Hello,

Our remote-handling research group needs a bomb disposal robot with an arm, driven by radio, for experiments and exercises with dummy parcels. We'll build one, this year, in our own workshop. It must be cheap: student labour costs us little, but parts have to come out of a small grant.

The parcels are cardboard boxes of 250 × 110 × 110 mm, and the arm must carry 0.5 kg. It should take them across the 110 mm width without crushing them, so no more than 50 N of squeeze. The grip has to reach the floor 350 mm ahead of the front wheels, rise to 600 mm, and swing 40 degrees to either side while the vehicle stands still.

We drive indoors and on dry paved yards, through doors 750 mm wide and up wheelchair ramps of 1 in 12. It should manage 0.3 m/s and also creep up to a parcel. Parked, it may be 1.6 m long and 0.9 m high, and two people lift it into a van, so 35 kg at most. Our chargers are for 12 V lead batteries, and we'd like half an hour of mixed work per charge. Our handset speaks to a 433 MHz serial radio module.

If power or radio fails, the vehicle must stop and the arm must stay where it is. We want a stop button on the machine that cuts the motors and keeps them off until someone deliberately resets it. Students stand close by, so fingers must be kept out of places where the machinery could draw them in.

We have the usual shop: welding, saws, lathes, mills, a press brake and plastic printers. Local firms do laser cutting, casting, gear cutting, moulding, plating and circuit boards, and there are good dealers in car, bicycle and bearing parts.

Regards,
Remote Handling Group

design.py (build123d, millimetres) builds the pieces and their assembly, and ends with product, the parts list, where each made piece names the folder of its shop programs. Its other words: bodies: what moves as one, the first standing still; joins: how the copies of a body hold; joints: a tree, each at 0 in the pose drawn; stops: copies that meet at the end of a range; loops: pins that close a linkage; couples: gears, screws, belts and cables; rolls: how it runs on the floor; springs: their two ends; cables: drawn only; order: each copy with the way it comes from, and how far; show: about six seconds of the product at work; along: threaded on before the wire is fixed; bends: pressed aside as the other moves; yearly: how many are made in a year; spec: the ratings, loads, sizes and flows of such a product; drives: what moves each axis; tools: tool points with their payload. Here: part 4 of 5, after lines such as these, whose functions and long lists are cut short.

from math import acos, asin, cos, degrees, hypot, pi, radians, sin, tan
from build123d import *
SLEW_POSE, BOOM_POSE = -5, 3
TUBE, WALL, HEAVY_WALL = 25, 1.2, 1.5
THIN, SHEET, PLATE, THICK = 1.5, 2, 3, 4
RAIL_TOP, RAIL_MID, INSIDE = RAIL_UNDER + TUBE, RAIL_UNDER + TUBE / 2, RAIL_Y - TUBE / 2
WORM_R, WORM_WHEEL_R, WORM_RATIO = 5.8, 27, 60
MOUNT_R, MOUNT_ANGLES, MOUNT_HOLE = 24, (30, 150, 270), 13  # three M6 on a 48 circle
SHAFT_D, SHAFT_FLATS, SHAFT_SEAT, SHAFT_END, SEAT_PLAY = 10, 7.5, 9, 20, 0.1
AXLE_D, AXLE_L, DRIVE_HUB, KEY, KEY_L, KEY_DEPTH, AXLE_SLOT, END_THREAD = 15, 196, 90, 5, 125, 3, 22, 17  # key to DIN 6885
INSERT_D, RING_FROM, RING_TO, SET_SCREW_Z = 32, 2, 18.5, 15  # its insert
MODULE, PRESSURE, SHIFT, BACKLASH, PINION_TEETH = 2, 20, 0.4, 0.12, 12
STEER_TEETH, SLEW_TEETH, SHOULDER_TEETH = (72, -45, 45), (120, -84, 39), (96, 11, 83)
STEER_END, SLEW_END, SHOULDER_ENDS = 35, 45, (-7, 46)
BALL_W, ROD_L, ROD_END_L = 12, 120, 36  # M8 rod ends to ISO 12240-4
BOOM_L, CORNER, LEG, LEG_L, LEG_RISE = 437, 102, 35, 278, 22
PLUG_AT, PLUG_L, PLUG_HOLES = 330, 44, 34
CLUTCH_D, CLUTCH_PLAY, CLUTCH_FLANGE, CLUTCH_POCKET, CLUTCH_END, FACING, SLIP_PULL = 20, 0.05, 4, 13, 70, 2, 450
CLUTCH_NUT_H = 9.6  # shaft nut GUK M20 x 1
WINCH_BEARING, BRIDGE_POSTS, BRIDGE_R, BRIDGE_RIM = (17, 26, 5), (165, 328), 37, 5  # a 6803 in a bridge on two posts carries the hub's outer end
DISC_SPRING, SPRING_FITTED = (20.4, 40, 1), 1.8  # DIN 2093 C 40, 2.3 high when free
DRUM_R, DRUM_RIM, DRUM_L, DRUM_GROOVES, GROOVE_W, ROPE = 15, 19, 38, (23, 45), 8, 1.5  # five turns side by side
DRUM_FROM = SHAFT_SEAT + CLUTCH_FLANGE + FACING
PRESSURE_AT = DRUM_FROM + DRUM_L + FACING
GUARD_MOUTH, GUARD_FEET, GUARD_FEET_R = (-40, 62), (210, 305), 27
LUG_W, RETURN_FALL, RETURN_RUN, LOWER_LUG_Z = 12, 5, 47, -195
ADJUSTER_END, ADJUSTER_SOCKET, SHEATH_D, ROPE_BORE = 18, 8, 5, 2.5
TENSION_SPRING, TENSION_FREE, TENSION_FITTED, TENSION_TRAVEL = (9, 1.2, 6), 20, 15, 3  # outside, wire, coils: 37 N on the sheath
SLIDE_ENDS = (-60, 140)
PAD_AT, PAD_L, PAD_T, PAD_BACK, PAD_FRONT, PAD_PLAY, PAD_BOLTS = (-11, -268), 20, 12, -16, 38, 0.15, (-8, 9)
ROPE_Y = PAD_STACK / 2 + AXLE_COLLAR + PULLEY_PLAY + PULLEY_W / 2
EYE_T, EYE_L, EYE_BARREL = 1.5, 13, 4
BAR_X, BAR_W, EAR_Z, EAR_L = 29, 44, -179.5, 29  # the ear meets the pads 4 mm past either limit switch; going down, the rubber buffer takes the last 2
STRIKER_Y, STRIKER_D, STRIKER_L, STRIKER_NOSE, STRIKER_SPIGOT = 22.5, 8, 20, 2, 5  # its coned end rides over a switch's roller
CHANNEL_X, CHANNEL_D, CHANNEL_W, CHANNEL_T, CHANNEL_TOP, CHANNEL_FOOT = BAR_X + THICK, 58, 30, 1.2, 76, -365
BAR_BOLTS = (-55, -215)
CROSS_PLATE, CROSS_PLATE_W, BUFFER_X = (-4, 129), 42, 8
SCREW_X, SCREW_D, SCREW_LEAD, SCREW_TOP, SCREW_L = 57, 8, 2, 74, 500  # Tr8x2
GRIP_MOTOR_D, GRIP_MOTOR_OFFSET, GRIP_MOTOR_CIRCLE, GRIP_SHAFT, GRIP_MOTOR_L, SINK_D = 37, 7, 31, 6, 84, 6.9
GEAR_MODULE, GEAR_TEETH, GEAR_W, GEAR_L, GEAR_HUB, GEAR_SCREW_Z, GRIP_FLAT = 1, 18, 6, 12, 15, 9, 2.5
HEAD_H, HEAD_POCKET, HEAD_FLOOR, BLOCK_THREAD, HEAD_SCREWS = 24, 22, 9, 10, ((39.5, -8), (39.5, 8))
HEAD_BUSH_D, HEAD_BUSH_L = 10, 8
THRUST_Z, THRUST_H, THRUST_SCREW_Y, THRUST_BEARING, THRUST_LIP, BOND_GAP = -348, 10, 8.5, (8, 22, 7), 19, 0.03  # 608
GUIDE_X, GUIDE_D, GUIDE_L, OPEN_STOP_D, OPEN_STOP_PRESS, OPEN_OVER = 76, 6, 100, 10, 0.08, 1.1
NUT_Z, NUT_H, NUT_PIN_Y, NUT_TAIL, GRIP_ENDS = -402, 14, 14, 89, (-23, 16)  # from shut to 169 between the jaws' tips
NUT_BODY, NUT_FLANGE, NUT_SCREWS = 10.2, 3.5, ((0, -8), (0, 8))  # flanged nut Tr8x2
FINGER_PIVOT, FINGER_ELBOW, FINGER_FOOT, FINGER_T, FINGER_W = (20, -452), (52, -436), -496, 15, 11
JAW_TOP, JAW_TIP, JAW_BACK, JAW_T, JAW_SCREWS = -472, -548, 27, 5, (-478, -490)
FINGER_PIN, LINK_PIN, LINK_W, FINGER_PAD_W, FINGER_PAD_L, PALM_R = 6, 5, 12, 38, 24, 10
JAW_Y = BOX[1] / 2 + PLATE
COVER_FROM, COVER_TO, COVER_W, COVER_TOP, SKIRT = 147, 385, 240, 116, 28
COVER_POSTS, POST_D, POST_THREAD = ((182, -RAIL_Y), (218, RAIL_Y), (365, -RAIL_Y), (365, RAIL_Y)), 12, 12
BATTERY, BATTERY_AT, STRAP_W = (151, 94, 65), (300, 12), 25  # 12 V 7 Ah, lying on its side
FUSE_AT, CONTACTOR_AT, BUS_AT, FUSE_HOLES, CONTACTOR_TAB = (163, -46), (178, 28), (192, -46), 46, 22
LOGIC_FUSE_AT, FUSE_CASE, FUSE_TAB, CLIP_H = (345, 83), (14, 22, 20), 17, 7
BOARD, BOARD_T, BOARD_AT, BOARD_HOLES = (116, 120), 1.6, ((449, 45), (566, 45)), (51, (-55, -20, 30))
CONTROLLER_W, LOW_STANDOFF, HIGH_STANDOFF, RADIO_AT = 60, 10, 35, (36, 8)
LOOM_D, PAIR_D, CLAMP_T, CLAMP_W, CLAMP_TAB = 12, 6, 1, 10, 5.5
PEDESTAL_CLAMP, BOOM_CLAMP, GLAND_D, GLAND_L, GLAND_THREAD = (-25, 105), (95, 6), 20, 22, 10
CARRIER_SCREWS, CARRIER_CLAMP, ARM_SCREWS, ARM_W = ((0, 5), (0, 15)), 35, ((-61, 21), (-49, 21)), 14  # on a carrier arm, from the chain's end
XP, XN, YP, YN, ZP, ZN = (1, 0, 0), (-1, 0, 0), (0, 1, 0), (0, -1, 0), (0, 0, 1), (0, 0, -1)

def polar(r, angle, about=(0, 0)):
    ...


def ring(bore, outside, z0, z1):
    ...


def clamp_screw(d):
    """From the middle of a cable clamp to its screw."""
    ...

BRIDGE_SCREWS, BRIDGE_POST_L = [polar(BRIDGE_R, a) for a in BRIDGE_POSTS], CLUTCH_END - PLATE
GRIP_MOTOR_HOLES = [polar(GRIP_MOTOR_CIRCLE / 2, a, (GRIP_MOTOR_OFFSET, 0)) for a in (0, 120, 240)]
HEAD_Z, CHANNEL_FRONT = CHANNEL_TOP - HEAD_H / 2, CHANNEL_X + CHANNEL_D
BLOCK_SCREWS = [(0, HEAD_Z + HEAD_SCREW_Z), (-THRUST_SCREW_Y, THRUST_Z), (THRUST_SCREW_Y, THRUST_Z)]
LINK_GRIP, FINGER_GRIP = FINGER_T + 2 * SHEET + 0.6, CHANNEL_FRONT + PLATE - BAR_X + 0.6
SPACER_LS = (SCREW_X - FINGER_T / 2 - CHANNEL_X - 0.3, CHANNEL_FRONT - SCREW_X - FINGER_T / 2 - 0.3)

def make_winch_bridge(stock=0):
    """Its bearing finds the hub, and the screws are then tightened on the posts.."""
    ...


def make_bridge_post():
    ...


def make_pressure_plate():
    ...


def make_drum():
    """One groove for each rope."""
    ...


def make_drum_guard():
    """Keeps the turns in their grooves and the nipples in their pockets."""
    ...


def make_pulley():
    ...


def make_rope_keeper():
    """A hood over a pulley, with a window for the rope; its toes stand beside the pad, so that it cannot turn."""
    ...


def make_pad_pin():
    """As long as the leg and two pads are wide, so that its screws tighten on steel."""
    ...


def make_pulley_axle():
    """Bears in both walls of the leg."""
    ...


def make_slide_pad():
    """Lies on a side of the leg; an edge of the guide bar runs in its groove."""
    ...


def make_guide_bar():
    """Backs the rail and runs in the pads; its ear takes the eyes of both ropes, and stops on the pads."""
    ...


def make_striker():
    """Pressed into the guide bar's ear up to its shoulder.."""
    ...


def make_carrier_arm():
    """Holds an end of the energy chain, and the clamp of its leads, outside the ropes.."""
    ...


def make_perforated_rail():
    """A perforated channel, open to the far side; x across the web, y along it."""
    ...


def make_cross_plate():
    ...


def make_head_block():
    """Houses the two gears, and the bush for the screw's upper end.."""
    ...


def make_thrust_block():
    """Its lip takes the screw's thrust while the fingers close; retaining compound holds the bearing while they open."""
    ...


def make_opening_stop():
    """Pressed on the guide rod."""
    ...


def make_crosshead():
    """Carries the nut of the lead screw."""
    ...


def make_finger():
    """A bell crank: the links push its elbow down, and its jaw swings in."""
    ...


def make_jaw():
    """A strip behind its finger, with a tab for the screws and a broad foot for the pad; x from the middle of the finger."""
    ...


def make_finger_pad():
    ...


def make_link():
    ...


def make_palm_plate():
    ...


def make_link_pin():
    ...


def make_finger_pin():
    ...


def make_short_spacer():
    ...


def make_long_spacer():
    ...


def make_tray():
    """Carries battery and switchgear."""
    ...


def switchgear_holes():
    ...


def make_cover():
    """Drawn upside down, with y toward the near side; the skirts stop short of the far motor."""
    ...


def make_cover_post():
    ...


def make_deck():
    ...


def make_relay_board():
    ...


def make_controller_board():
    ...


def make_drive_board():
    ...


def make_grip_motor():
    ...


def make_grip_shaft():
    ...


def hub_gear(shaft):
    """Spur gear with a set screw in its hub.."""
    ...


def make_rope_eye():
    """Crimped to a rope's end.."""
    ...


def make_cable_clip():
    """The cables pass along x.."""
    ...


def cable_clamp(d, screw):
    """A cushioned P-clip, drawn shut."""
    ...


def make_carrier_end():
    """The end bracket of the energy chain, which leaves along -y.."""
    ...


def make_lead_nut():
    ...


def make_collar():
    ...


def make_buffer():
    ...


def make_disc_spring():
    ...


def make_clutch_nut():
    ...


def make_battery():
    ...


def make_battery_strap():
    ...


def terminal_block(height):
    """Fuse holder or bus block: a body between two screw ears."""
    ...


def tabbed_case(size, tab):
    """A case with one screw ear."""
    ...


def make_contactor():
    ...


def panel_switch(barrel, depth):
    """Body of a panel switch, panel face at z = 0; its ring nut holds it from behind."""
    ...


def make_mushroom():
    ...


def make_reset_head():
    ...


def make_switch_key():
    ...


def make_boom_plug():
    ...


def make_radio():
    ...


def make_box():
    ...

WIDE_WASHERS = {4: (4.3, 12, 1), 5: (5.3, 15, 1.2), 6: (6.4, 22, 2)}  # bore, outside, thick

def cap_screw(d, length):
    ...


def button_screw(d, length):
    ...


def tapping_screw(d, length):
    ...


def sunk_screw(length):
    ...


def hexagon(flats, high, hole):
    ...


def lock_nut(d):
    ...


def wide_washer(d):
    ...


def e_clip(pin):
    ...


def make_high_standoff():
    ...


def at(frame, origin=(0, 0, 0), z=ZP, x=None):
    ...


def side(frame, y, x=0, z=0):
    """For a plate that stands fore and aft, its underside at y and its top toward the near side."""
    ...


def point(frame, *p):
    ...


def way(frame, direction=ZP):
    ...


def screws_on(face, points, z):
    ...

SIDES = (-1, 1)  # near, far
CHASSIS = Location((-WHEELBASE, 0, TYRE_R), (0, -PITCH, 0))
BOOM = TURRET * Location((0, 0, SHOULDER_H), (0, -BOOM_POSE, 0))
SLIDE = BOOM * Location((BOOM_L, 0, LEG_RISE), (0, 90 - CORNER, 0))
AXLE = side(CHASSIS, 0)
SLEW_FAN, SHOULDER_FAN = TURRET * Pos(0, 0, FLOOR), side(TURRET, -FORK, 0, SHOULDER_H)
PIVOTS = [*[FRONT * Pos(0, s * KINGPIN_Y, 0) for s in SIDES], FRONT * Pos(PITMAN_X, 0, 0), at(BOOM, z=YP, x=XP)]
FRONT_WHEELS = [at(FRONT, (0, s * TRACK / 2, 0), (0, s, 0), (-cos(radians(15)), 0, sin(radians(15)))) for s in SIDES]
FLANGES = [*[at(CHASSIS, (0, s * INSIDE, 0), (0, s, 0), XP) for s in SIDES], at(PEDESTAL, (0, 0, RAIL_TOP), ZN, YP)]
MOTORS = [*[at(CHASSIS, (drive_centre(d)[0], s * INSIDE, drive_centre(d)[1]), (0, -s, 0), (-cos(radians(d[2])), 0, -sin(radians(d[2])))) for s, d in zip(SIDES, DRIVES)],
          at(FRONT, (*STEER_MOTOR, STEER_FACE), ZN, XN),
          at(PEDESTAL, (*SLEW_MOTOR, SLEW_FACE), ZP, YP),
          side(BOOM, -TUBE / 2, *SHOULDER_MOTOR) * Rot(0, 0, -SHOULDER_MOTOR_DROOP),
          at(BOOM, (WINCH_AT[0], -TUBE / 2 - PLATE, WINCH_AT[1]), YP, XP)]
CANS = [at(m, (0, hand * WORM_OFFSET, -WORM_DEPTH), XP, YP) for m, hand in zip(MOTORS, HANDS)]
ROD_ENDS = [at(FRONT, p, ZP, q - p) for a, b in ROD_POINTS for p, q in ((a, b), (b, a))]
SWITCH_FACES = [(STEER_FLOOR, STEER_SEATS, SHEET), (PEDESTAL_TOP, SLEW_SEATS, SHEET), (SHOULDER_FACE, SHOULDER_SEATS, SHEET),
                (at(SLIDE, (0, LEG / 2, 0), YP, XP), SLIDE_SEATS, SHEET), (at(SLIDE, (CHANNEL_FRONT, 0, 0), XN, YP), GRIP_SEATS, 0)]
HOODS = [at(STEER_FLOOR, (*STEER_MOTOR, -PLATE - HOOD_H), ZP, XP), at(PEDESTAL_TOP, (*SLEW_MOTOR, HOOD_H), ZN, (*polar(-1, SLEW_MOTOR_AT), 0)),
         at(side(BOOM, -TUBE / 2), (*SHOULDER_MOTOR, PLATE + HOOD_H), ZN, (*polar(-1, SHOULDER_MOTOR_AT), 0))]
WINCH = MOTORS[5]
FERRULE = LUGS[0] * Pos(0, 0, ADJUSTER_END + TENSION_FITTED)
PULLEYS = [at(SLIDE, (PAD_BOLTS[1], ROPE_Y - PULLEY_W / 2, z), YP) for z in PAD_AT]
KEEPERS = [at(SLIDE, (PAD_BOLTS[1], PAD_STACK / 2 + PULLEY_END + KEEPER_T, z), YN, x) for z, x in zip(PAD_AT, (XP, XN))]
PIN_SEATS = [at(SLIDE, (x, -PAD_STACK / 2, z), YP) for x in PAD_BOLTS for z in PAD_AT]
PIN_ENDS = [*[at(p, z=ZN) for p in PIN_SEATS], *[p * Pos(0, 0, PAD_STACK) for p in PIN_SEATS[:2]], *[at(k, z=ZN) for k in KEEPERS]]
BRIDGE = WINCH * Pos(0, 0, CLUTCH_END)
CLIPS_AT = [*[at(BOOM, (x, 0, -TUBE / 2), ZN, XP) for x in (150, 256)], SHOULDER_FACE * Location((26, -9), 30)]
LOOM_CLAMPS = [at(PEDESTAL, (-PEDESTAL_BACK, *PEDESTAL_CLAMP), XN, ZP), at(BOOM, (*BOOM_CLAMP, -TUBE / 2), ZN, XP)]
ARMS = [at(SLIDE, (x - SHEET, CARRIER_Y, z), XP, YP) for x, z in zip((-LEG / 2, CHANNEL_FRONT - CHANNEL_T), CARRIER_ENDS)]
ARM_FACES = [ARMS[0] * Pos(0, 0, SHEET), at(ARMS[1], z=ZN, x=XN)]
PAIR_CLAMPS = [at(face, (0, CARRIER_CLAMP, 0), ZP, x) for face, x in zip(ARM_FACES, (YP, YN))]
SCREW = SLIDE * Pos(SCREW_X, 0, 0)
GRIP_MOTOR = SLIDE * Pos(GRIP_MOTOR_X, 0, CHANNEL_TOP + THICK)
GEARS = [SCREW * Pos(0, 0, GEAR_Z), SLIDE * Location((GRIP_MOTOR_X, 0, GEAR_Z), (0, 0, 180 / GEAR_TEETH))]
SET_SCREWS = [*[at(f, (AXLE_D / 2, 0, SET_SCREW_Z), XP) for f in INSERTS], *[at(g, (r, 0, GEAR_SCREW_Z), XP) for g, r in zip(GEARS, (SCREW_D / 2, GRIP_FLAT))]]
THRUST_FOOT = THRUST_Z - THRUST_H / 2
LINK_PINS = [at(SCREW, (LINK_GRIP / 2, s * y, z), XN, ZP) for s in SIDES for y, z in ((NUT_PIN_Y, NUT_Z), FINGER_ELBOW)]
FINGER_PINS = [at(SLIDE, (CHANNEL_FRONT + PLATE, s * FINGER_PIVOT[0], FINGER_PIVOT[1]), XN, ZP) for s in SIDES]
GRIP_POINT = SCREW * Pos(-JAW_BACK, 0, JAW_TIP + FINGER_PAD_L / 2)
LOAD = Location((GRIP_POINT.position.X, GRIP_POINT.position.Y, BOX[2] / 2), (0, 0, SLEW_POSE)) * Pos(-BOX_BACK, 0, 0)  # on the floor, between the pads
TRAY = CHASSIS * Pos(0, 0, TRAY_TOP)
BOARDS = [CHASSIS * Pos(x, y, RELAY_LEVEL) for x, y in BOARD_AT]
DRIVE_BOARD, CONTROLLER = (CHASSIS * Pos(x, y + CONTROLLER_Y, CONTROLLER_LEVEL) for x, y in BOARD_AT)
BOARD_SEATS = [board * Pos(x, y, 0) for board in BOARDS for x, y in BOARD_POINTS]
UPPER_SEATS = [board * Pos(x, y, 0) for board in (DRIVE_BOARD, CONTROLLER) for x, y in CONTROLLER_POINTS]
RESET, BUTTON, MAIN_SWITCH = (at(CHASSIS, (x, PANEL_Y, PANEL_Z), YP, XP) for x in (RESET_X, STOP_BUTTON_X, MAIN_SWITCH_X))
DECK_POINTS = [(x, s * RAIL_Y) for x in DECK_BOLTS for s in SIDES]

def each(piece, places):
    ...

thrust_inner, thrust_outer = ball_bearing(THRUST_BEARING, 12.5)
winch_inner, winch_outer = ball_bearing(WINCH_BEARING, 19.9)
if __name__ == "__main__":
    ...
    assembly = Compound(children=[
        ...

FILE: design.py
        *each(ring(CLUTCH_D + 0.2, 2 * DRUM_RIM, 0, FACING), [WINCH * Pos(0, 0, z - FACING) for z in (DRUM_FROM, PRESSURE_AT)]),  # Clutch facing
        WINCH * make_drum(),  # Drum-1
        WINCH * Pos(0, 0, PRESSURE_AT) * make_pressure_plate(),  # Pressure plate-1
        WINCH * Pos(0, 0, PRESSURE_AT + SHEET) * make_disc_spring(),  # Disc spring-1
        WINCH * Pos(0, 0, PRESSURE_AT + SHEET + SPRING_FITTED) * make_clutch_nut(),  # Clutch nut-1
        WINCH * Pos(0, 0, PLATE) * make_drum_guard(),  # Drum guard-1
        *each(button_screw(4, 8), [WINCH * Pos(*polar(GUARD_FEET_R, a), 2 * PLATE) for a in GUARD_FEET]),  # Drum guard screw
        *each(make_bridge_post(), screws_on(WINCH, BRIDGE_SCREWS, PLATE)),  # Bridge post
        BRIDGE * make_winch_bridge(),  # Winch bridge-1
        BRIDGE * winch_inner,  # Winch bearing inner-1
        BRIDGE * winch_outer,  # Winch bearing outer-1
        *each(button_screw(5, 12), [at(WINCH, (x, y, 0), ZN) for x, y in BRIDGE_SCREWS] + screws_on(BRIDGE, BRIDGE_SCREWS, WINCH_BEARING[2])),  # Bridge screw
        BOOM * Pos(PLUG_AT, 0, TUBE / 2) * make_boom_plug(),  # Boom connector-1
        *each(tapping_screw(2.9, 9.5), [BOOM * Pos(PLUG_AT + s * PLUG_HOLES / 2, 0, TUBE / 2 + 3) for s in SIDES]),  # Connector screw
        *each(make_slide_pad(), [at(SLIDE, (0, s * LEG / 2, z), (0, s, 0), XP) for s in SIDES for z in PAD_AT]),  # Slide pad
        *each(make_pulley(), PULLEYS),  # Pulley
        *each(make_rope_keeper(), KEEPERS),  # Rope keeper
        *each(make_pad_pin(), PIN_SEATS[:2]),  # Pad pin
        *each(make_pulley_axle(), PIN_SEATS[2:]),  # Pulley axle
        *each(wide_washer(5), PIN_ENDS),  # Pad washer
        *each(button_screw(5, 12), [end * Pos(0, 0, WIDE_WASHERS[5][2]) for end in PIN_ENDS]),  # Pad screw
        # what holds the leads
        *each(make_cable_clip(), CLIPS_AT),  # Cable clip
        *each(cable_clamp(LOOM_D, 4), LOOM_CLAMPS),  # Loom clamp
        *each(tapping_screw(4.2, 9.5), [clamp * Pos(0, clamp_screw(LOOM_D), 2 * CLAMP_T) for clamp in LOOM_CLAMPS]),  # Loom screw
        *each(make_carrier_arm(), ARMS),  # Carrier arm
        *each(make_carrier_end(), ARM_FACES),  # Carrier end
        *each(cable_clamp(PAIR_D, 3), PAIR_CLAMPS),  # Pair clamp
        *each(button_screw(3, 6), [head for face, clamp in zip(ARM_FACES, PAIR_CLAMPS) for head in (*screws_on(face, CARRIER_SCREWS, THIN), clamp * Pos(0, clamp_screw(PAIR_D), 2 * CLAMP_T))]),  # Carrier screw
        # rail
        at(SLIDE, (0, -CHANNEL_W / 2, 0), YP, XP) * make_perforated_rail(),  # Perforated rail-1
        at(SLIDE, (BAR_X, 0, 0), XP, YP) * make_guide_bar(),  # Guide bar-1
        at(SLIDE, (BAR_X, STRIKER_Y, EAR_Z), XN) * make_striker(),  # Striker-1
        *each(make_rope_eye(), [at(SLIDE, (BAR_X - n * EYE_T, ROPE_Y, EAR_Z), XN, toward) for n, toward in enumerate((ZP, ZN))]),  # Rope eye
        at(SLIDE, (BAR_X - 2 * EYE_T, ROPE_Y, EAR_Z), XN) * button_screw(5, 16),  # Rope screw-1
        at(SLIDE, (CHANNEL_X, ROPE_Y, EAR_Z), XP) * lock_nut(5),  # Rope nut-1
        *each(button_screw(4, 12), [at(SLIDE, (BAR_X, y, z), XN) for y, z in BLOCK_SCREWS + [(0, z) for z in BAR_BOLTS]]),  # Bar screw
        *each(lock_nut(4), [at(SLIDE, (CHANNEL_X + CHANNEL_T, 0, z), XP) for z in BAR_BOLTS]),  # Bar nut
        SLIDE * Pos(0, 0, HEAD_Z) * make_head_block(),  # Head block-1
        SCREW * Pos(0, 0, CHANNEL_TOP - HEAD_H) * ring(SCREW_D + 0.1, HEAD_BUSH_D + 0.08, 0, HEAD_BUSH_L),  # Head bush-1
        at(SLIDE, (CHANNEL_FRONT, *BLOCK_SCREWS[0]), XP) * button_screw(4, 8),  # Head screw, thread lock-1
        SLIDE * Pos(0, 0, CHANNEL_TOP) * make_cross_plate(),  # Cross plate-1
        *each(cap_screw(4, 12), [SLIDE * Pos(x, y, CHANNEL_TOP + THICK) for x, y in HEAD_SCREWS]),  # Cross plate screw
        at(SLIDE, (BUFFER_X, 0, CHANNEL_TOP), ZN) * make_buffer(),  # Buffer-1
        # gripper
        GRIP_MOTOR * make_grip_motor(),  # Gripper motor-1
        GRIP_MOTOR * Rot(0, 0, 180 / GEAR_TEETH) * make_grip_shaft(),  # Gripper motor shaft-1
        *each(sunk_screw(8), [at(GRIP_MOTOR, (x, y, -THICK), ZN) for x, y in GRIP_MOTOR_HOLES]),  # Gripper motor screw
        GEARS[0] * hub_gear(SCREW_D),  # Screw gear-1
        GEARS[1] * hub_gear(GRIP_SHAFT),  # Motor gear-1
        SCREW * Pos(0, 0, SCREW_TOP) * ring(0, SCREW_D, -SCREW_L, 0),  # Lead screw-1
        SLIDE * Pos(0, 0, THRUST_Z) * make_thrust_block(),  # Thrust block-1
        SCREW * Pos(0, 0, THRUST_FOOT) * thrust_inner,  # Screw bearing inner-1
        SCREW * Pos(0, 0, THRUST_FOOT) * thrust_outer,  # Screw bearing outer-1
        *each(make_collar(), [SCREW * Pos(0, 0, THRUST_FOOT + THRUST_BEARING[2]), at(SCREW, (0, 0, THRUST_FOOT), ZN)]),  # Screw collar
        SLIDE * Pos(GUIDE_X, 0, THRUST_FOOT + THRUST_H - GUIDE_L) * ring(0, GUIDE_D, 0, GUIDE_L),  # Guide rod-1
        at(SLIDE, (GUIDE_X, 0, THRUST_FOOT), ZN) * make_opening_stop(),  # Opening stop-1
        SCREW * Pos(0, 0, NUT_Z) * make_crosshead(),  # Crosshead-1
        SCREW * Pos(0, 0, NUT_Z + NUT_H / 2) * make_lead_nut(),  # Lead nut-1
        *each(button_screw(3, 12), [SCREW * Pos(x, y, NUT_Z + NUT_H / 2 + NUT_FLANGE) for x, y in NUT_SCREWS]),  # Lead nut screw
        at(SLIDE, (CHANNEL_FRONT, 0, 0), XP, YP) * make_palm_plate(),  # Palm plate-1
        *each(button_screw(4, 10), [at(SLIDE, (CHANNEL_FRONT + PLATE, y, z), XP) for y, z in BLOCK_SCREWS[1:]]),  # Palm screw
        *each(make_finger(), [at(SCREW, z=(s, 0, 0), x=(0, s, 0)) for s in SIDES]),  # Finger
        *each(make_jaw(), [side(SCREW, y) for y in (-JAW_Y, JAW_Y + JAW_T)]),  # Jaw
        *each(button_screw(4, 16), [at(SCREW, (0, s * (JAW_Y + JAW_T + FINGER_W), z), (0, s, 0)) for s in SIDES for z in JAW_SCREWS]),  # Jaw screw
        *each(make_finger_pad(), [at(GRIP_POINT, (0, s * JAW_Y, 0), (0, -s, 0), XP) for s in SIDES]),  # Finger pad
        *each(make_link(), [at(SCREW, (x, s * NUT_PIN_Y, NUT_Z), XP, (0, s * (FINGER_ELBOW[0] - NUT_PIN_Y), FINGER_ELBOW[1] - NUT_Z))
                            for s in SIDES for x in (0.1 - LINK_GRIP / 2, FINGER_T / 2 + 0.1)]),  # Link
        *each(make_link_pin(), LINK_PINS),  # Link pin
        *each(e_clip(LINK_PIN), [p * Pos(0, 0, LINK_GRIP + 0.02) for p in LINK_PINS]),  # Link clip
        *each(make_finger_pin(), FINGER_PINS),  # Finger pin
        *each(e_clip(FINGER_PIN), [p * Pos(0, 0, FINGER_GRIP + 0.02) for p in FINGER_PINS]),  # Finger clip
        *each(make_long_spacer(), [p * Pos(0, 0, PLATE + 0.05) for p in FINGER_PINS]),  # Long spacer
        *each(make_short_spacer(), [p * Pos(0, 0, PLATE + CHANNEL_D - 0.05 - SPACER_LS[0]) for p in FINGER_PINS]),  # Short spacer
        # supply, cover and boards
        CHASSIS * Pos(0, 0, RAIL_TOP) * make_tray(),  # Tray-1
        TRAY * Pos(*BATTERY_AT, 0) * make_battery(),  # Battery-1
        TRAY * Pos(*BATTERY_AT, 0) * make_battery_strap(),  # Battery strap-1
        TRAY * Pos(*FUSE_AT, 0) * terminal_block(18),  # Main fuse-1
        TRAY * Pos(*BUS_AT, 0) * terminal_block(12),  # Bus block-1
        TRAY * Pos(*CONTACTOR_AT, 0) * make_contactor(),  # Contactor-1
        TRAY * Pos(*LOGIC_FUSE_AT, 0) * tabbed_case(FUSE_CASE, FUSE_TAB),  # Logic fuse-1
        *each(button_screw(4, 12), [TRAY * Pos(x, y, 3) for x, y in switchgear_holes()]),  # Switchgear screw
        *each(lock_nut(4), [at(TRAY, (x, y, -SHEET), ZN) for x, y in switchgear_holes()]),  # Switchgear nut
        BUTTON * panel_switch(22, 42),  # Stop button-1
        BUTTON * make_mushroom(),  # Stop button head-1
        at(BUTTON, (0, 0, -SHEET), ZN) * hexagon(27, 5, 22),  # Stop button nut-1
        RESET * panel_switch(16, 28),  # Reset button-1
        RESET * make_reset_head(),  # Reset button head-1
        at(RESET, (0, 0, -SHEET), ZN) * hexagon(19, 4, 16),  # Reset button nut-1
        MAIN_SWITCH * panel_switch(19, 38),  # Main switch-1
        MAIN_SWITCH * make_switch_key(),  # Main switch key-1
        at(MAIN_SWITCH, (0, 0, -SHEET), ZN) * hexagon(24, 5, 19),  # Main switch nut-1
        *each(make_cover_post(), [TRAY * Pos(x, y, 0) for x, y in COVER_POSTS]),  # Cover post
        *each(button_screw(5, 12), [at(CHASSIS, (x, y, RAIL_TOP - WALL), ZN) for x, y in COVER_POSTS]),  # Post bolt
        at(CHASSIS, (0, 0, COVER_TOP), ZN, XP) * make_cover(),  # Cover-1
        *each(button_screw(5, 10), [CHASSIS * Pos(x, y, COVER_TOP) for x, y in COVER_POSTS]),  # Cover screw
        CHASSIS * Pos(0, 0, RAIL_TOP) * make_deck(),  # Deck-1
        *each(tapping_screw(4.2, 9.5), [CHASSIS * Pos(x, y, RAIL_TOP + PLATE) for x, y in DECK_POINTS]),  # Deck screw
        *each(hexagon(5.5, LOW_STANDOFF, 3), [seat * Pos(0, 0, -LOW_STANDOFF) for seat in BOARD_SEATS]),  # Low standoff
        *each(button_screw(3, 6), [at(seat, (0, 0, -LOW_STANDOFF - PLATE), ZN) for seat in BOARD_SEATS]),  # Standoff screw
        *each(make_relay_board(), BOARDS),  # Relay board
        *each(make_high_standoff(), [seat * Pos(0, 0, -HIGH_STANDOFF) for seat in UPPER_SEATS]),  # High standoff
        DRIVE_BOARD * make_drive_board(),  # Drive board-1
        CONTROLLER * make_controller_board(),  # Controller board-1
        *each(button_screw(3, 6), [seat * Pos(0, 0, BOARD_T) for seat in BOARD_SEATS[:2] + BOARD_SEATS[6:8] + UPPER_SEATS]),  # Board screw
        CONTROLLER * Pos(*RADIO_AT, BOARD_T) * make_radio(),  # Radio receiver-1
        LOAD * make_box(),  # Dummy box-1
    ])


# ---------------------------------------------------------------- product
def copies(piece, first, last=None):
    return [f"{piece}-{n}" for n in range(first, (last or first) + 1)]


def made(name, material, finish, **more):
    return {name: {"folder": name.lower().replace(" ", "_"), "material": material, "finish": finish, **more}}


def bought(name, what, finish=None, grams=None, **more):
    return {name: {"bought": what, **({"finish": finish} if finish else {}), **({"grams": grams} if grams else {}), **more}}


def thread(d, pitch, start, end, male=False):
    return {"male": male, "d": d, "pitch": pitch, "from": list(start), "to": list(end)}


def along_z(d, pitch, z0, z1, male=False, xy=(0, 0)):
    return thread(d, pitch, (*xy, z0), (*xy, z1), male)


def gearmotor(kind, what, finish):
    """Four pieces of one bought unit."""
    mounts = [along_z(6, 1, 0, -12, xy=polar(MOUNT_R, a)) for a in MOUNT_ANGLES]
    return (bought(f"{kind} gearbox", what, finish, 190, material="aluminium A380", threads=mounts) | bought(f"{kind} motor can", what, BLACK, 270, material="steel")
            | bought(f"{kind} armature", what, "copper", 260, material="steel") | bought(f"{kind} worm wheel", what, "steel", 70, material="steel", threads=[along_z(4, 0.7, SHAFT_END, SHAFT_END - 12)]))


def hinge(name, on, moves, frame, limits=None, axis=ZP, **more):
    return {"name": name, "type": "hinge", "on": on, "moves": moves, "at": point(frame, 0, 0, 0), "axis": way(frame, axis), **({"range": list(limits)} if limits else {}), **more}


def pin(first, second, frame):
    return {"between": [first, second], "at": point(frame, 0, 0, 0), "axis": way(frame)}


def put(names, frame=None, direction=ZP, travel=40):
    names = [names] if isinstance(names, str) else names
    return {"put": names, "from": way(frame, direction), "travel": travel} if frame else {"put": names}


def steer(names, frame, *moves):
    """Put in by several straight moves, given from its place outward."""
    return {"put": [names] if isinstance(names, str) else names, "path": [[round(v * Vector(m).length, 3) for v in way(frame, m)] for m in moves]}


def group(name, *steps):
    return {"group": name, "steps": list(steps)}


BLACK, GREY, DARK = "#161618 paint", "#6c7272 paint", "#3a3c42 paint"
S235, S355, ALU, ALU_SHEET, POM = "mild steel S235", "structural steel S355", "aluminium 6061-T6", "aluminium 5052-H32", "acetal (POM)"
ZINC, BLACKENED, BRIGHT, BLACK_ALU = "zinc steel", "blackened steel", "aluminium", "#1c1c1e anodised aluminium"
MOTOR_NAMES = ("near drive", "far drive", "steering", "slew", "shoulder", "winch")
MOTOR_BODIES = ("frame", "frame", "frame", "frame", "boom", "boom")
ON_SHAFT = ("Motor sprocket-1", "Motor sprocket-2", "Pinion-1", "Pinion-2", "Pinion-3", "Clutch hub-1")
HAND_NAMES = ("near", "far")
DRIVE_TORQUE, DRIVE_STALL, DRIVE_RPM, AXIS_TORQUE, AXIS_STALL, AXIS_RPM, MESH = 5.2, 17, 40, 7, 20, 24, 0.9  # N m and rpm at a gearmotor's shaft; the drive's rpm is without load


def unit(n, part):
    """The copy of that part in gearmotor n."""
    return f"Drive {part}-{n + 1}" if n < 2 else f"Axis {part}-{n - 1}"


def whole_motor(n):
    return [unit(n, part) for part in ("gearbox", "motor can", "armature", "worm wheel")]

def motor_screws(n):
    if n < 2:
        return [put(copies(f"Drive {piece}", 3 * n + 1, 3 * n + 3), MOTORS[n], ZP, 18) for piece in ("washer", "screw")]
    return [put(copies("Motor screw", 3 * n - 5, 3 * n - 3), MOTORS[n], ZP, 14)]


def shaft_end(n):
    return [put(ON_SHAFT[n], MOTORS[n], ZP, 14), put(f"Shaft washer-{n + 1}", MOTORS[n], ZP, 8), put(f"Shaft screw, thread lock-{n + 1}", MOTORS[n], ZP, 12)]


def switch_steps(n):
    """Both limit switches of axis n; where they have brackets, each is slid in until it clicks at the end of the range, and tightened."""
    face, switches = SWITCH_FACES[n][0], [[f"Limit switch-{k}", f"Switch lever-{k}"] for k in (2 * n + 1, 2 * n + 2)]
    if n == 4:
        return [*[put(switch, face, ZP, 12) for switch in switches], put(copies("Palm switch screw", 1, 4), face, ZP, 18)]
    screws = (copies("Bracket screw", 1, 4), copies("Bracket screw", 5, 8), copies("Bracket bolt", 1, 4), copies("Leg screw", 1, 4))[n]
    return [put(copies("Switch bracket", 2 * n + 1, 2 * n + 2), face, ZP, 12), put(screws, face, ZP, 14),
            *[put(switch, face, ZP, 12) for switch in switches], put(copies("Switch screw", 4 * n + 1, 4 * n + 4), face, ZP, 12)]


def hood_steps(n):
    return [put(("Pinion hood-1", "Pinion hood-2", "Shoulder hood-1")[n], HOODS[n], ZN, 25), put(copies("Hood screw", 2 * n + 1, 2 * n + 2), HOODS[n], ZN, 32)]


def carrier_group(n):
    """A carrier arm with its end of the energy chain and its clamp."""
    return group(f"carrier arm {n + 1}", put(f"Carrier arm-{n + 1}"), put([f"Carrier end-{n + 1}", f"Pair clamp-{n + 1}"], ARM_FACES[n], ZP, 12),
                 put(copies("Carrier screw", 3 * n + 1, 3 * n + 3), ARM_FACES[n], ZP, 16))


def loom_clamp_steps(n):
    return [put(f"Loom clamp-{n + 1}", LOOM_CLAMPS[n], ZP, 5), put(f"Loom screw-{n + 1}", LOOM_CLAMPS[n], ZP, 12)]


def flange_studs(n, travel=22):
    """Screwed tight into the plate from behind, so that the bearing's nuts need no second key."""
    return put(copies("Flange screw", 2 * n + 1, 2 * n + 2), FLANGES[n], ZN, travel)


def flange_steps(n, *moves):
    return [steer([f"Flange bearing housing-{n + 1}", f"Flange bearing insert-{n + 1}"], FLANGES[n], *moves), put(copies("Flange nut", 2 * n + 1, 2 * n + 2), FLANGES[n], ZP, 12)]


def set_screw(n, travel=8):
    return put(f"Set screw-{n + 1}", SET_SCREWS[n], ZP, travel)


def bush_steps(n):
    return [put(f"Bush-{2 * n + 1}", PIVOTS[n], ZN, 18), put(f"Bush-{2 * n + 2}", PIVOTS[n], ZP, 18)]


def pin_ends(first, last, face):
    return [put(copies(piece, first, last), SLIDE, face, 15) for piece in ("Pad washer", "Pad screw")]


def sector_drive(joint, n, teeth):
    ratio = teeth[0] / PINION_TEETH
    return {"joint": joint, "by": [unit(n, "motor can"), unit(n, "armature")], "rated": round(AXIS_TORQUE * ratio * MESH), "peak": round(AXIS_STALL * ratio * MESH), "speed": round(6 * AXIS_RPM / ratio)}


pieces = {}
for name in ("Frame rail", "Cross member", "Near dropout", "Far dropout", "Drop post", "Gusset", "Front beam", "Steering plate", "Pivot block", "Pedestal base", "Pedestal wall",
             "Pedestal strut", "Pedestal top", "Knuckle", "Steering arm", "Upright", "Far cheek", "Turret web", "Boom tube", "Boom leg", "Boom plate", "Corner doubler", "Stop boss",
             "Stop post", "Carrier arm"):
    pieces |= made(name, S235, BLACK)
for name in ("Stub axle", "Sheath lug"):
    pieces |= made(name, S355, BLACK)
for name, finish in (("Pitman sector", BLACK), ("Slew sector", GREY), ("Shoulder sector", BLACK)):
    pieces |= made(name, "wear steel 450 HB", finish)
for name in ("Pivot pin", "Pitman pin", "Rear axle", "Stop bush", "Pulley axle"):
    pieces |= made(name, "steel C45", ZINC)
for name in ("Wheel spacer", "Axle spacer", "Link pin", "Finger pin", "Pad pin", "Clutch hub", "Striker"):
    pieces |= made(name, "free-cutting steel 11SMnPb30", ZINC)
for name in ("Drum", "Head block", "Thrust block", "Cross plate", "Palm plate", "Crosshead", "Slew bearing housing"):
    pieces |= made(name, ALU, BRIGHT)
for name in ("Guide bar", "Finger", "Jaw", "Cover post", "Bridge post", "Winch bridge"):
    pieces |= made(name, ALU, BLACK_ALU)
for name in ("Slide pad", "Pulley", "Short spacer", "Long spacer", "Opening stop"):
    pieces |= made(name, POM, "black plastic")
for name in ("Near guard", "Lower far guard", "Upper far guard", "Drum guard", "Rope keeper", "Pinion hood", "Shoulder hood", "Slot cover"):
    pieces |= made(name, "PETG", "black plastic")
for entry in (
    made("Slew shaft", "alloy steel 42CrMo4", BLACKENED), made("Pressure plate", S235, ZINC), made("Tension spring", "spring steel", BLACKENED),
    made("Pinion", "case-hardening steel 16MnCr5", BLACKENED), made("Bush", "phosphor bronze", "bronze"),
    made("Perforated rail", "steel DC01", BLACK), made("Link", S235, ZINC), made("Switch bracket", S235, ZINC), made("Sheath ferrule", "brass C360", "brass"),
    made("Finger pad", "rubber NR", "black rubber"), made("Tray", ALU_SHEET, BRIGHT), made("Cover", ALU_SHEET, DARK), made("Deck", "acrylic", "clear"),
    made("Relay board", "FR4", "#1f5fa8 plastic"), made("Drive board", "FR4", "#1f5fa8 plastic"), made("Controller board", "FR4", "green plastic"),
    gearmotor("Drive", "wiper motor with worm gearbox 60:1, 12 V 5.6 A, 5.2 N m at 28 rpm, left hand", BRIGHT),
    gearmotor("Axis", "window-lift motor with worm gearbox 60:1, 12 V 4.8 A, 7 N m at 24 rpm, right hand", BLACK),
    bought("Gripper motor", "37 mm DC motor with spur gearbox, 12 V 1 A, 0.3 N m at 130 rpm", "#2c2a28 paint", 190, material="steel", threads=[along_z(3, 0.5, 0, 6, xy=p) for p in GRIP_MOTOR_HOLES]),
    bought("Gripper motor shaft", "37 mm DC motor with spur gearbox, 12 V 1 A, 0.3 N m at 130 rpm", "steel", 10, material="steel"),
    bought("Tyre", "pneumatic tyre 10 x 4.00-6 with tube", "#202224 rubber", 750, material="rubber"),
    bought("Front rim", "three-spoke cast rim 6 inch for two 6201 bearings", "#6a6e68 paint", 430, material="aluminium A356"),
    bought("Rear rim", "three-spoke cast rim 6 inch, bore 15 with keyway", "#6a6e68 paint", 480, material="aluminium A356"),
    bought("Wheel bearing inner", "BEARING 6201"), bought("Wheel bearing outer", "BEARING 6201"),
    bought("Screw bearing inner", "BEARING 608"), bought("Screw bearing outer", "BEARING 608"),
    bought("Slew bearing inner", "BEARING 6002"), bought("Slew bearing outer", "BEARING 6002"),
    bought("Winch bearing inner", "BEARING 6803"), bought("Winch bearing outer", "BEARING 6803"),
    bought("Flange bearing housing", "sealed flange bearing unit KFL002, bore 15", "zinc", 45, material="zinc"),
    bought("Flange bearing insert", "sealed flange bearing unit KFL002, bore 15", "steel", 35, material="steel", threads=[thread(3, 0.5, (10.5, 0, SET_SCREW_Z), (AXLE_D / 2, 0, SET_SCREW_Z))]),
    bought("Axle key", "parallel key DIN 6885 A 5 x 5 x 125", "steel", material="steel"),
    bought("Axle sprocket", "sprocket 05B-1, 17 teeth, bore 15 with keyway", BLACKENED, material="steel"),
    bought("Motor sprocket", "sprocket 05B-1, 17 teeth, bore 10 with two flats", BLACKENED, material="steel"),
    bought("Near chain", "roller chain 05B-1, 52 links", BLACKENED, material="steel"), bought("Far chain", "roller chain 05B-1, 62 links", BLACKENED, material="steel"),
    bought("Drive relay", "twin-can reversing relay 12 V 40 A with coil diodes", "#2a2226 paint", 170), bought("Cable tie", "cable tie 9 x 370", "white plastic", material="PA6", flexible=True),
    bought("Rod end", "rod end SI8, female M8", BLACKENED, material="steel", threads=[thread(8, 1.25, (ROD_END_L, 0, 0), (15, 0, 0))]), bought("Rod end ball", "rod end SI8, female M8", "steel", material="steel"),
    bought("Clutch facing", "friction facing 38 x 20.2 x 2 for a torque limiter", "#4a4038 plastic", 4),
    bought("Disc spring", "disc spring DIN 2093 C 40", BLACKENED, material="spring steel"),
    bought("Clutch nut", "self-locking shaft nut GUK M20 x 1", ZINC, material="steel", threads=[along_z(CLUTCH_D, 1, 0, CLUTCH_NUT_H)]),
    bought("Limit switch", "subminiature limit switch 5 A with simulated roller lever", "black plastic", 2),
    bought("Switch lever", "subminiature limit switch 5 A with simulated roller lever", "steel", material="stainless spring steel 301", flexible=True),
    bought("Rope adjuster", "cable adjuster M6", "brass", material="brass", threads=[along_z(6, 1, -LUG_W - 2, ADJUSTER_END - ADJUSTER_SOCKET - 3, True)]),
    bought("Buffer", "rubber buffer 18 x 14 with M4 stud", "black rubber", 6, threads=[along_z(4, 0.7, 0, -THICK, True)]),
    *[bought(name, f"spur gear module 1, 18 teeth, bore {d}, with hub", BLACKENED, material="steel", threads=[thread(3, 0.5, (GEAR_HUB / 2, 0, GEAR_SCREW_Z), (d / 2, 0, GEAR_SCREW_Z))])
      for name, d in (("Screw gear", SCREW_D), ("Motor gear", GRIP_SHAFT))],
    bought("Head bush", "polymer sleeve bearing 8 x 10 x 8", "grey plastic", material="PA6"),
    bought("Screw collar", "clamp collar 8 x 18 with bearing boss", BLACKENED, material="steel"),  # its slit and screw are not drawn
    bought("Rope eye", "crimp eye M5 for wire rope 1.5", ZINC, material="steel"), bought("Cable clip", "self-adhesive cable clip 10", "black plastic", material="PA6"),
    # the flat that is filed for the gear's set screw is not drawn
    bought("Lead screw", "lead screw Tr8x2 x 500", "steel", 160, material="stainless steel 304", threads=[along_z(SCREW_D, SCREW_LEAD, 0, -SCREW_L, True)]),
    bought("Lead nut", "flanged nut Tr8x2", "brass", material="brass", threads=[along_z(SCREW_D, SCREW_LEAD, NUT_FLANGE + 1.5, -10)]),
    bought("Rail plug", "tube plug 25 x 25", "black plastic", material="LDPE"), bought("Upright plug", "tube plug 30 x 30", "black plastic", material="LDPE"),
    bought("Leg plug", "tube plug 35 x 35", "black plastic", material="LDPE"),
    bought("Gland", "cable gland M20 x 1.5 with split insert for six leads", "black plastic", material="PA6", threads=[along_z(GLAND_D, 1.5, 0, -GLAND_THREAD, True)]),
    bought("Gland nut", "gland lock nut M20 x 1.5", "black plastic", material="PA6", threads=[along_z(GLAND_D, 1.5, 0, 6)]),
    bought("Loom clamp", "cushioned P-clip 12", "black rubber", 5), bought("Pair clamp", "cushioned P-clip 6", "black rubber", 3),
    bought("Carrier end", "end bracket of an energy chain 10 x 7, radius 48", "black plastic", material="PA6"),
    bought("Boom connector", "keyed 9-way connector 5 A with screw ears", "black plastic", 12),
    bought("Battery", "sealed lead battery 12 V 7 Ah", "black plastic", 2100), bought("Battery strap", "hook-and-loop strap 25 x 400", "black fabric", material="fabric", flexible=True),
    bought("Main fuse", "fuse holder with 40 A blade fuse", "black plastic", 30), bought("Logic fuse", "fuse holder with 2 A blade fuse", "black plastic", 8),
    bought("Bus block", "two-pole stud block 100 A", "black plastic", 35),
    bought("Contactor", "contactor relay 12 V 70 A", "black plastic", 40),
    bought("Stop button", "latching emergency stop button 22 mm, 10 A", "yellow plastic", 25, threads=[along_z(22, 1, 0, -14, True)]),
    bought("Stop button head", "latching emergency stop button 22 mm, 10 A", "red plastic", 10),
    bought("Stop button nut", "panel nut M22 x 1", "black plastic", 3, threads=[along_z(22, 1, 0, 5)]),
    bought("Reset button", "push button 16 mm, 3 A, normally open", "black plastic", 8, threads=[along_z(16, 1, 0, -14, True)]),
    bought("Reset button head", "push button 16 mm, 3 A, normally open", "blue plastic", 2), bought("Reset button nut", "panel nut M16 x 1", "black plastic", 2, threads=[along_z(16, 1, 0, 4)]),
    bought("Main switch", "battery main switch 12 V 50 A", "black plastic", 45, threads=[along_z(19, 1, 0, -14, True)]),
    bought("Main switch key", "battery main switch 12 V 50 A", "red plastic", 5), bought("Main switch nut", "panel nut M19 x 1", ZINC, 6, threads=[along_z(19, 1, 0, 5)]),
    bought("Radio receiver", "433 MHz serial radio module 5 V with stub aerial", "black plastic", 12),
    bought("Low standoff", "hexagon standoff M3 x 10, female", "brass", material="brass", threads=[along_z(3, 0.5, 0, LOW_STANDOFF)]),
    bought("High standoff", "hexagon standoff M3 x 35, male and female", "brass", material="brass", threads=[along_z(3, 0.5, 0, -6, True), along_z(3, 0.5, HIGH_STANDOFF, HIGH_STANDOFF - 8)]),
    bought("Dummy box", "cardboard box 250 x 110 x 110", "#8c1626 paint", 150, prop=True),
    bought("Shaft washer", "wide washer DIN 9021 M4", ZINC, material="steel"),
    bought("Pad washer", "wide washer DIN 9021 M5", BLACKENED, material="steel"), bought("Wheel washer", "small washer DIN 433 M10", ZINC, material="steel"),
    bought("End washer", "wide washer DIN 440 M6", ZINC, material="steel"),
):
    pieces |= entry
# every screw in a tapped metal hole goes in with medium thread lock
for name, what in {
    "Motor screw": "ISO4017 M6x12", "Drive screw": "ISO4017 M6x16", "Housing screw": "ISO7380 M6x12", "Drum guard screw": "ISO7380 M4x8",
    "Shaft screw, thread lock": "ISO7380 M4x10", "Flange screw": "ISO7380 M6x20", "End screw, thread lock": "ISO7380 M6x16", "Rod bolt": "ISO4762 M8x30",
    "Stop bolt": "ISO4762 M10x30", "Switch screw": "ISO7045 M2x8", "Palm switch screw": "ISO4762 M2x10", "Connector screw": "TAPPING 2.9x9.5", "Pad screw": "ISO7380 M5x12",
    "Rope screw": "ISO7380 M5x16", "Bar screw": "ISO7380 M4x12", "Head screw, thread lock": "ISO7380 M4x8", "Cross plate screw": "ISO4762 M4x12", "Palm screw": "ISO7380 M4x10",
    "Gripper motor screw": "ISO10642 M3x8", "Lead nut screw": "ISO7380 M3x12", "Switchgear screw": "ISO7380 M4x12", "Post bolt": "ISO7380 M5x12", "Cover screw": "ISO7380 M5x10", "Deck screw": "TAPPING 4.2x9.5",
    "Guard screw": "TAPPING 4.2x13", "Leg screw": "TAPPING 2.9x6.5", "Jaw screw": "ISO7380 M4x16", "Turret screw, thread lock": "ISO4762 M6x12", "Steering rod": f"ROD M8x{ROD_L}",
    "Bracket screw": "ISO7380 M3x6", "Bracket bolt": "ISO7380 M3x12", "Hood screw": "ISO7380 M4x30", "Slot cover bolt": "ISO7380 M3x20", "Bridge screw": "ISO7380 M5x12",
    "Loom screw": "TAPPING 4.2x9.5", "Carrier screw": "ISO7380 M3x6",
}.items():
    pieces |= bought(name, what, BLACKENED)
for name, what in {
    "Set screw": "ISO4026 M3x4", "Pivot nut": "ISO7040 M8", "Wheel nut": "ISO7040 M10", "Rod nut": "ISO7040 M8", "Stop nut": "ISO7040 M10", "Bracket nut": "ISO10511 M3", "Bar nut": "ISO10511 M4",
    "Switchgear nut": "ISO10511 M4", "Flange nut": "ISO7040 M6", "Rope nut": "ISO7040 M5", "Drive washer": "ISO7089 M6", "Jam nut": "ISO4035 M8", "Adjuster nut": "ISO4035 M6",
    "Standoff screw": "ISO7380 M3x6", "Board screw": "ISO7380 M3x6", "Stop pin": "ISO2338 8x24", "Trip pin": "ISO2338 6x28", "Guide rod": "ISO2338 6x100", "Link clip": "DIN6799 4", "Finger clip": "DIN6799 5",
}.items():
    pieces |= bought(name, what)
pieces["Sheath lug"]["threads"] = [along_z(6, 1, 0, -LUG_W)]
pieces["Clutch hub"]["threads"] = [along_z(CLUTCH_D, 1, CLUTCH_END, PRESSURE_AT + SHEET, True)]

bodies = {
    "frame": ["Frame rail-1"],
    "rear wheel": ["Rear axle-1", "Axle key-1", "Rear rim-1", "Tyre-3", *[f"{piece}-{n}" for piece in ("Axle sprocket", "Axle spacer", "Flange bearing insert", "Set screw", "End washer", "End screw, thread lock") for n in (1, 2)]],
    "pitman": ["Pitman sector-1", "Pitman pin-1", "Pivot nut-3", "Trip pin-1", *[f"{piece}-{n}" for piece in ("Rod end ball", "Rod bolt", "Rod nut") for n in (1, 3)]],
    "turret": ["Slew sector-1", "Slew shaft-1", *copies("Turret screw, thread lock", 1, 4), "Upright-1", "Upright plug-1", "Far cheek-1", "Shoulder sector-1", "Turret web-1", "Gland-1", "Gland nut-1", "Pivot pin-3", "Pivot nut-4",
               "Stop bush-1", "Stop bolt-1", "Stop nut-1", "End washer-3", "End screw, thread lock-3", "Set screw-3", "Flange bearing insert-3", "Slew bearing inner-1", *copies("Limit switch", 5, 6),
               *copies("Switch lever", 5, 6), *copies("Switch bracket", 5, 6), *copies("Switch screw", 9, 12), *copies("Bracket bolt", 1, 4), *copies("Bracket nut", 1, 4),
               "Slot cover-1", *copies("Slot cover bolt", 1, 2), *copies("Bracket nut", 7, 8), "Cable clip-3"],
    "boom": ["Boom tube-1", "Corner doubler-1", "Boom leg-1", "Leg plug-1", "Boom plate-1", "Pivot block-4", "Bush-7", "Bush-8", "Stop boss-1", "Stop bush-2", "Stop bolt-2", "Boom connector-1",
             "Drum guard-1", "Tension spring-1", "Shoulder hood-1", *copies("Hood screw", 5, 6), "Winch bridge-1", "Winch bearing outer-1", *copies("Bridge post", 1, 2), *copies("Bridge screw", 1, 4),
             "Loom clamp-2", "Loom screw-2", "Carrier arm-1", "Carrier end-1", "Pair clamp-1", *copies("Carrier screw", 1, 3),
             *[f"{piece}-{n}" for piece in ("Sheath lug", "Rope adjuster", "Adjuster nut", "Connector screw", "Drum guard screw", "Pad pin", "Pulley axle", "Rope keeper") for n in (1, 2)],
             *copies("Axis gearbox", 3, 4), *copies("Axis motor can", 3, 4), *copies("Motor screw", 7, 12), *copies("Slide pad", 1, 4), *copies("Pad screw", 1, 8),
             *copies("Limit switch", 7, 8), *copies("Switch lever", 7, 8), *copies("Switch bracket", 7, 8), *copies("Switch screw", 13, 16), *copies("Leg screw", 1, 6),
             *copies("Pad washer", 1, 8), *copies("Cable clip", 1, 2)],
    "rail": [*[f"{piece}-1" for piece in ("Perforated rail", "Guide bar", "Striker", "Rope nut", "Rope screw", "Head block", "Head bush", "Head screw, thread lock", "Cross plate", "Buffer", "Gripper motor",
                                          "Thrust block", "Screw bearing outer", "Guide rod", "Opening stop", "Palm plate")],
             *[f"{piece}-{n}" for piece in ("Rope eye", "Bar nut", "Cross plate screw", "Palm screw", "Finger pin", "Finger clip", "Long spacer", "Short spacer") for n in (1, 2)],
             *copies("Bar screw", 1, 5), *copies("Gripper motor screw", 1, 3), *copies("Limit switch", 9, 10), *copies("Switch lever", 9, 10), *copies("Palm switch screw", 1, 4),
             "Carrier arm-2", "Carrier end-2", "Pair clamp-2", *copies("Carrier screw", 4, 6), *copies("Bracket bolt", 5, 6), *copies("Bracket nut", 5, 6)],
    "lead screw": ["Lead screw-1", "Screw gear-1", "Set screw-4", "Screw bearing inner-1", *copies("Screw collar", 1, 2)],
    "gripper motor": ["Gripper motor shaft-1", "Motor gear-1", "Set screw-5"],
    "crosshead": ["Crosshead-1", "Lead nut-1", *copies("Lead nut screw", 1, 2), "Link pin-1", "Link pin-3", "Link clip-1", "Link clip-3"],
    "upper pulley": ["Pulley-1"],
    "lower pulley": ["Pulley-2"],
    "ferrule": ["Sheath ferrule-1"],
    "box": ["Dummy box-1"],
}
joints = [
    hinge("rear wheel", "frame", "rear wheel", AXLE, axis=ZN),
    hinge("steering", "frame", "pitman", PIVOTS[2], (-STEER_END, STEER_END)),
    hinge("slew", "frame", "turret", SLEW_FAN, (-SLEW_END - SLEW_POSE, SLEW_END - SLEW_POSE)),
    hinge("shoulder", "turret", "boom", PIVOTS[3], [end - BOOM_POSE for end in SHOULDER_ENDS], ZN),
    {"name": "slide", "type": "slide", "on": "boom", "moves": "rail", "at": point(SLIDE, BAR_X, 0, -LEG_L / 2), "axis": way(SLIDE), "range": list(SLIDE_ENDS)},
    {"name": "grip", "type": "slide", "on": "rail", "moves": "crosshead", "at": point(SCREW, 0, 0, NUT_Z), "axis": way(SLIDE), "range": list(GRIP_ENDS)},
    {"name": "box", "type": "slide", "on": "rail", "moves": "box", "at": point(GRIP_POINT, 0, 0, 0), "axis": way(LOAD, XP), "range": [0, 200], "loose": True,
     "holds_by": ["Finger pad-1", "Dummy box-1"]},
    hinge("lead screw", "rail", "lead screw", SCREW * Pos(0, 0, THRUST_Z)),
    hinge("gripper motor", "rail", "gripper motor", GEARS[1]),
    hinge("upper pulley", "boom", "upper pulley", PULLEYS[0]),
    hinge("lower pulley", "boom", "lower pulley", PULLEYS[1]),
    {"name": "tensioner", "type": "slide", "on": "boom", "moves": "ferrule", "at": point(FERRULE, 0, 0, 0), "axis": way(FERRULE), "range": [-TENSION_TRAVEL, 0], "holds_by": "load"},
]
loops, couples = [], []
joins = [[a, b, "weld"] for a, b in (  # MIG fillet welds
    *[(f"Frame rail-{r}", f"Cross member-{c}") for r in (1, 2) for c in (1, 2, 3)],
    *[(f"{a}-{n}", f"{b}-{n}") for n in (1, 2) for a, b in (("Frame rail", "Drop post"), ("Frame rail", "Gusset"), ("Drop post", "Gusset"), ("Knuckle", "Stub axle"), ("Knuckle", "Steering arm"))],
    *[(f"{a}-{n}", f"{b}-1") for n in (1, 2) for a, b in (("Drop post", "Front beam"), ("Drop post", "Steering plate"), ("Gusset", "Steering plate"))],
    *[(f"Pivot block-{n}", "Front beam-1") for n in (1, 2, 3)], ("Stop post-1", "Front beam-1"),
    ("Frame rail-1", "Near dropout-1"), ("Frame rail-2", "Far dropout-1"), ("Pedestal base-1", "Cross member-2"), ("Pedestal base-1", "Cross member-3"),
    *[(f"Pedestal {a}-1", f"Pedestal {b}-1") for a in ("wall", "strut") for b in ("base", "top")],
    *[("Slew sector-1", f"{piece}-1") for piece in ("Upright", "Far cheek", "Shoulder sector", "Turret web")],
    ("Upright-1", "Far cheek-1"), ("Turret web-1", "Far cheek-1"), ("Turret web-1", "Shoulder sector-1"),
    ("Boom tube-1", "Pivot block-4"), ("Boom tube-1", "Corner doubler-1"), ("Corner doubler-1", "Boom leg-1"), ("Boom tube-1", "Boom plate-1"),
    ("Stop boss-1", "Boom tube-1"), ("Stop boss-1", "Boom plate-1"), ("Sheath lug-1", "Boom plate-1"), ("Sheath lug-2", "Boom leg-1"))]
joins += [[a, b, "press"] for a, b in (
    *[(f"Bush-{n + 1}", f"Pivot block-{n // 2 + 1}") for n in range(8)], *[(f"Rail plug-{n + 1}", f"Frame rail-{n % 2 + 1}") for n in range(4)],
    *[(f"Wheel bearing outer-{n + 1}", f"Front rim-{n // 2 + 1}") for n in range(4)],
    ("Tyre-1", "Front rim-1"), ("Tyre-2", "Front rim-2"), ("Tyre-3", "Rear rim-1"),  # the air in the tube presses each bead to its rim
    ("Upright plug-1", "Upright-1"), ("Leg plug-1", "Boom leg-1"), ("Striker-1", "Guide bar-1"), ("Guide rod-1", "Thrust block-1"), ("Head bush-1", "Head block-1"),
    ("Opening stop-1", "Guide rod-1"), ("Slew bearing outer-1", "Slew bearing housing-1"), ("Winch bearing outer-1", "Winch bridge-1"),
    ("Stop pin-1", "Stop post-1"), ("Trip pin-1", "Pitman sector-1"))]
joins += [[f"Screw collar-{n}", "Lead screw-1", "clamp"] for n in (1, 2)]
joins += [[f"Cable tie-{n + 1}", f"{piece}-{n // 2 + 1}", "tie"] for n in range(4) for piece in ("Drive motor can", "Drive relay")]
joins += [["Battery strap-1", "Battery-1", "tie"], ["Battery strap-1", "Tray-1", "tie"]]  # the strap closes by hook and loop
joins += [["Slew bearing inner-1", "Slew shaft-1", "glue"], ["Winch bearing inner-1", "Clutch hub-1", "glue"]]  # retaining compound of medium strength, so that the rings do not creep
joins += [["Radio receiver-1", "Controller board-1", "solder"], ["Screw bearing outer-1", "Thrust block-1", "glue"], *[[f"Finger pad-{n}", f"Jaw-{n}", "glue"] for n in (1, 2)],
          *[[f"Cable clip-{n}", f"{piece}-1", "glue"] for n, piece in enumerate(("Boom tube", "Boom tube", "Shoulder sector"), 1)]]

for n, (name, body) in enumerate(zip(MOTOR_NAMES, MOTOR_BODIES)):
    bodies[f"{name} shaft"] = [unit(n, "worm wheel"), ON_SHAFT[n], f"Shaft washer-{n + 1}", f"Shaft screw, thread lock-{n + 1}"]
    bodies[f"{name} rotor"] = [unit(n, "armature")]
    joints += [hinge(f"{name} shaft", body, f"{name} shaft", MOTORS[n]), hinge(f"{name} rotor", body, f"{name} rotor", CANS[n])]
# the drum turns with its hub until the clutch slips
bodies["winch shaft"] += ["Drum-1", *copies("Clutch facing", 1, 2), "Pressure plate-1", "Disc spring-1", "Clutch nut-1", "Winch bearing inner-1"]
couples += [
    {"follows": "near drive shaft", "drive": "rear wheel", "between": ["Motor sprocket-1", "Axle sprocket-1"], "belt": "Near chain-1"},
    {"follows": "far drive shaft", "drive": "rear wheel", "between": ["Motor sprocket-2", "Axle sprocket-2"], "belt": "Far chain-1"},
    {"follows": "steering shaft", "drive": "steering", "ratio": STEER_TEETH[0] / PINION_TEETH, "between": ["Pinion-1", "Pitman sector-1"]},
    {"follows": "slew shaft", "drive": "slew", "ratio": -SLEW_TEETH[0] / PINION_TEETH, "between": ["Pinion-2", "Slew sector-1"]},
    {"follows": "shoulder shaft", "drive": "shoulder", "ratio": SHOULDER_TEETH[0] / PINION_TEETH, "between": ["Pinion-3", "Shoulder sector-1"]},
    {"follows": "winch shaft", "drive": "slide", "ratio": -degrees(1 / DRUM_R), "cable": True},
    {"follows": "lead screw", "drive": "grip", "ratio": -360 / SCREW_LEAD, "between": ["Lead screw-1", "Lead nut-1"]},
    {"follows": "gripper motor", "drive": "lead screw", "ratio": -1, "between": ["Motor gear-1", "Screw gear-1"]},
    *[{"follows": f"{name} rotor", "drive": f"{name} shaft", "ratio": WORM_RATIO, "between": [unit(n, "armature"), unit(n, "worm wheel")], "unit": True} for n, name in enumerate(MOTOR_NAMES)],
]
for n, hand in enumerate(HAND_NAMES):
    k = n + 1
    bodies[f"{hand} knuckle"] = [*[f"{piece}-{k}" for piece in ("Knuckle", "Steering arm", "Stub axle", "Pivot pin", "Pivot nut", "Wheel spacer", "Wheel washer", "Wheel nut")],
                                 *[f"{piece}-{2 * k}" for piece in ("Rod end ball", "Rod bolt", "Rod nut")], *copies("Wheel bearing inner", 2 * k - 1, 2 * k)]
    bodies[f"{hand} wheel"] = [f"Front rim-{k}", f"Tyre-{k}", *copies("Wheel bearing outer", 2 * k - 1, 2 * k)]
    bodies[f"{hand} rod"] = [f"Steering rod-{k}", *copies("Rod end", 2 * k - 1, 2 * k), *copies("Jam nut", 2 * k - 1, 2 * k)]
    bodies[f"{hand} finger"] = [f"Finger-{k}", f"Jaw-{k}", *copies("Jaw screw", 2 * k - 1, 2 * k), f"Finger pad-{k}", f"Link pin-{2 * k}", f"Link clip-{2 * k}"]
    joints += [hinge(f"{hand} kingpin", "frame", f"{hand} knuckle", PIVOTS[n]), hinge(f"{hand} wheel", f"{hand} knuckle", f"{hand} wheel", FRONT_WHEELS[n], axis=(0, 0, SIDES[n])),
               hinge(f"{hand} rod", "pitman", f"{hand} rod", ROD_ENDS[2 * n]), hinge(f"{hand} finger", "rail", f"{hand} finger", FINGER_PINS[n])]
    loops.append(pin(f"{hand} rod", f"{hand} knuckle", ROD_ENDS[2 * n + 1]))
    bodies[f"{hand} links"] = copies("Link", 2 * k - 1, 2 * k)
    joints.append(hinge(f"{hand} links", "crosshead", f"{hand} links", LINK_PINS[2 * n]))
    loops.append(pin(f"{hand} links", f"{hand} finger", LINK_PINS[2 * n + 1]))
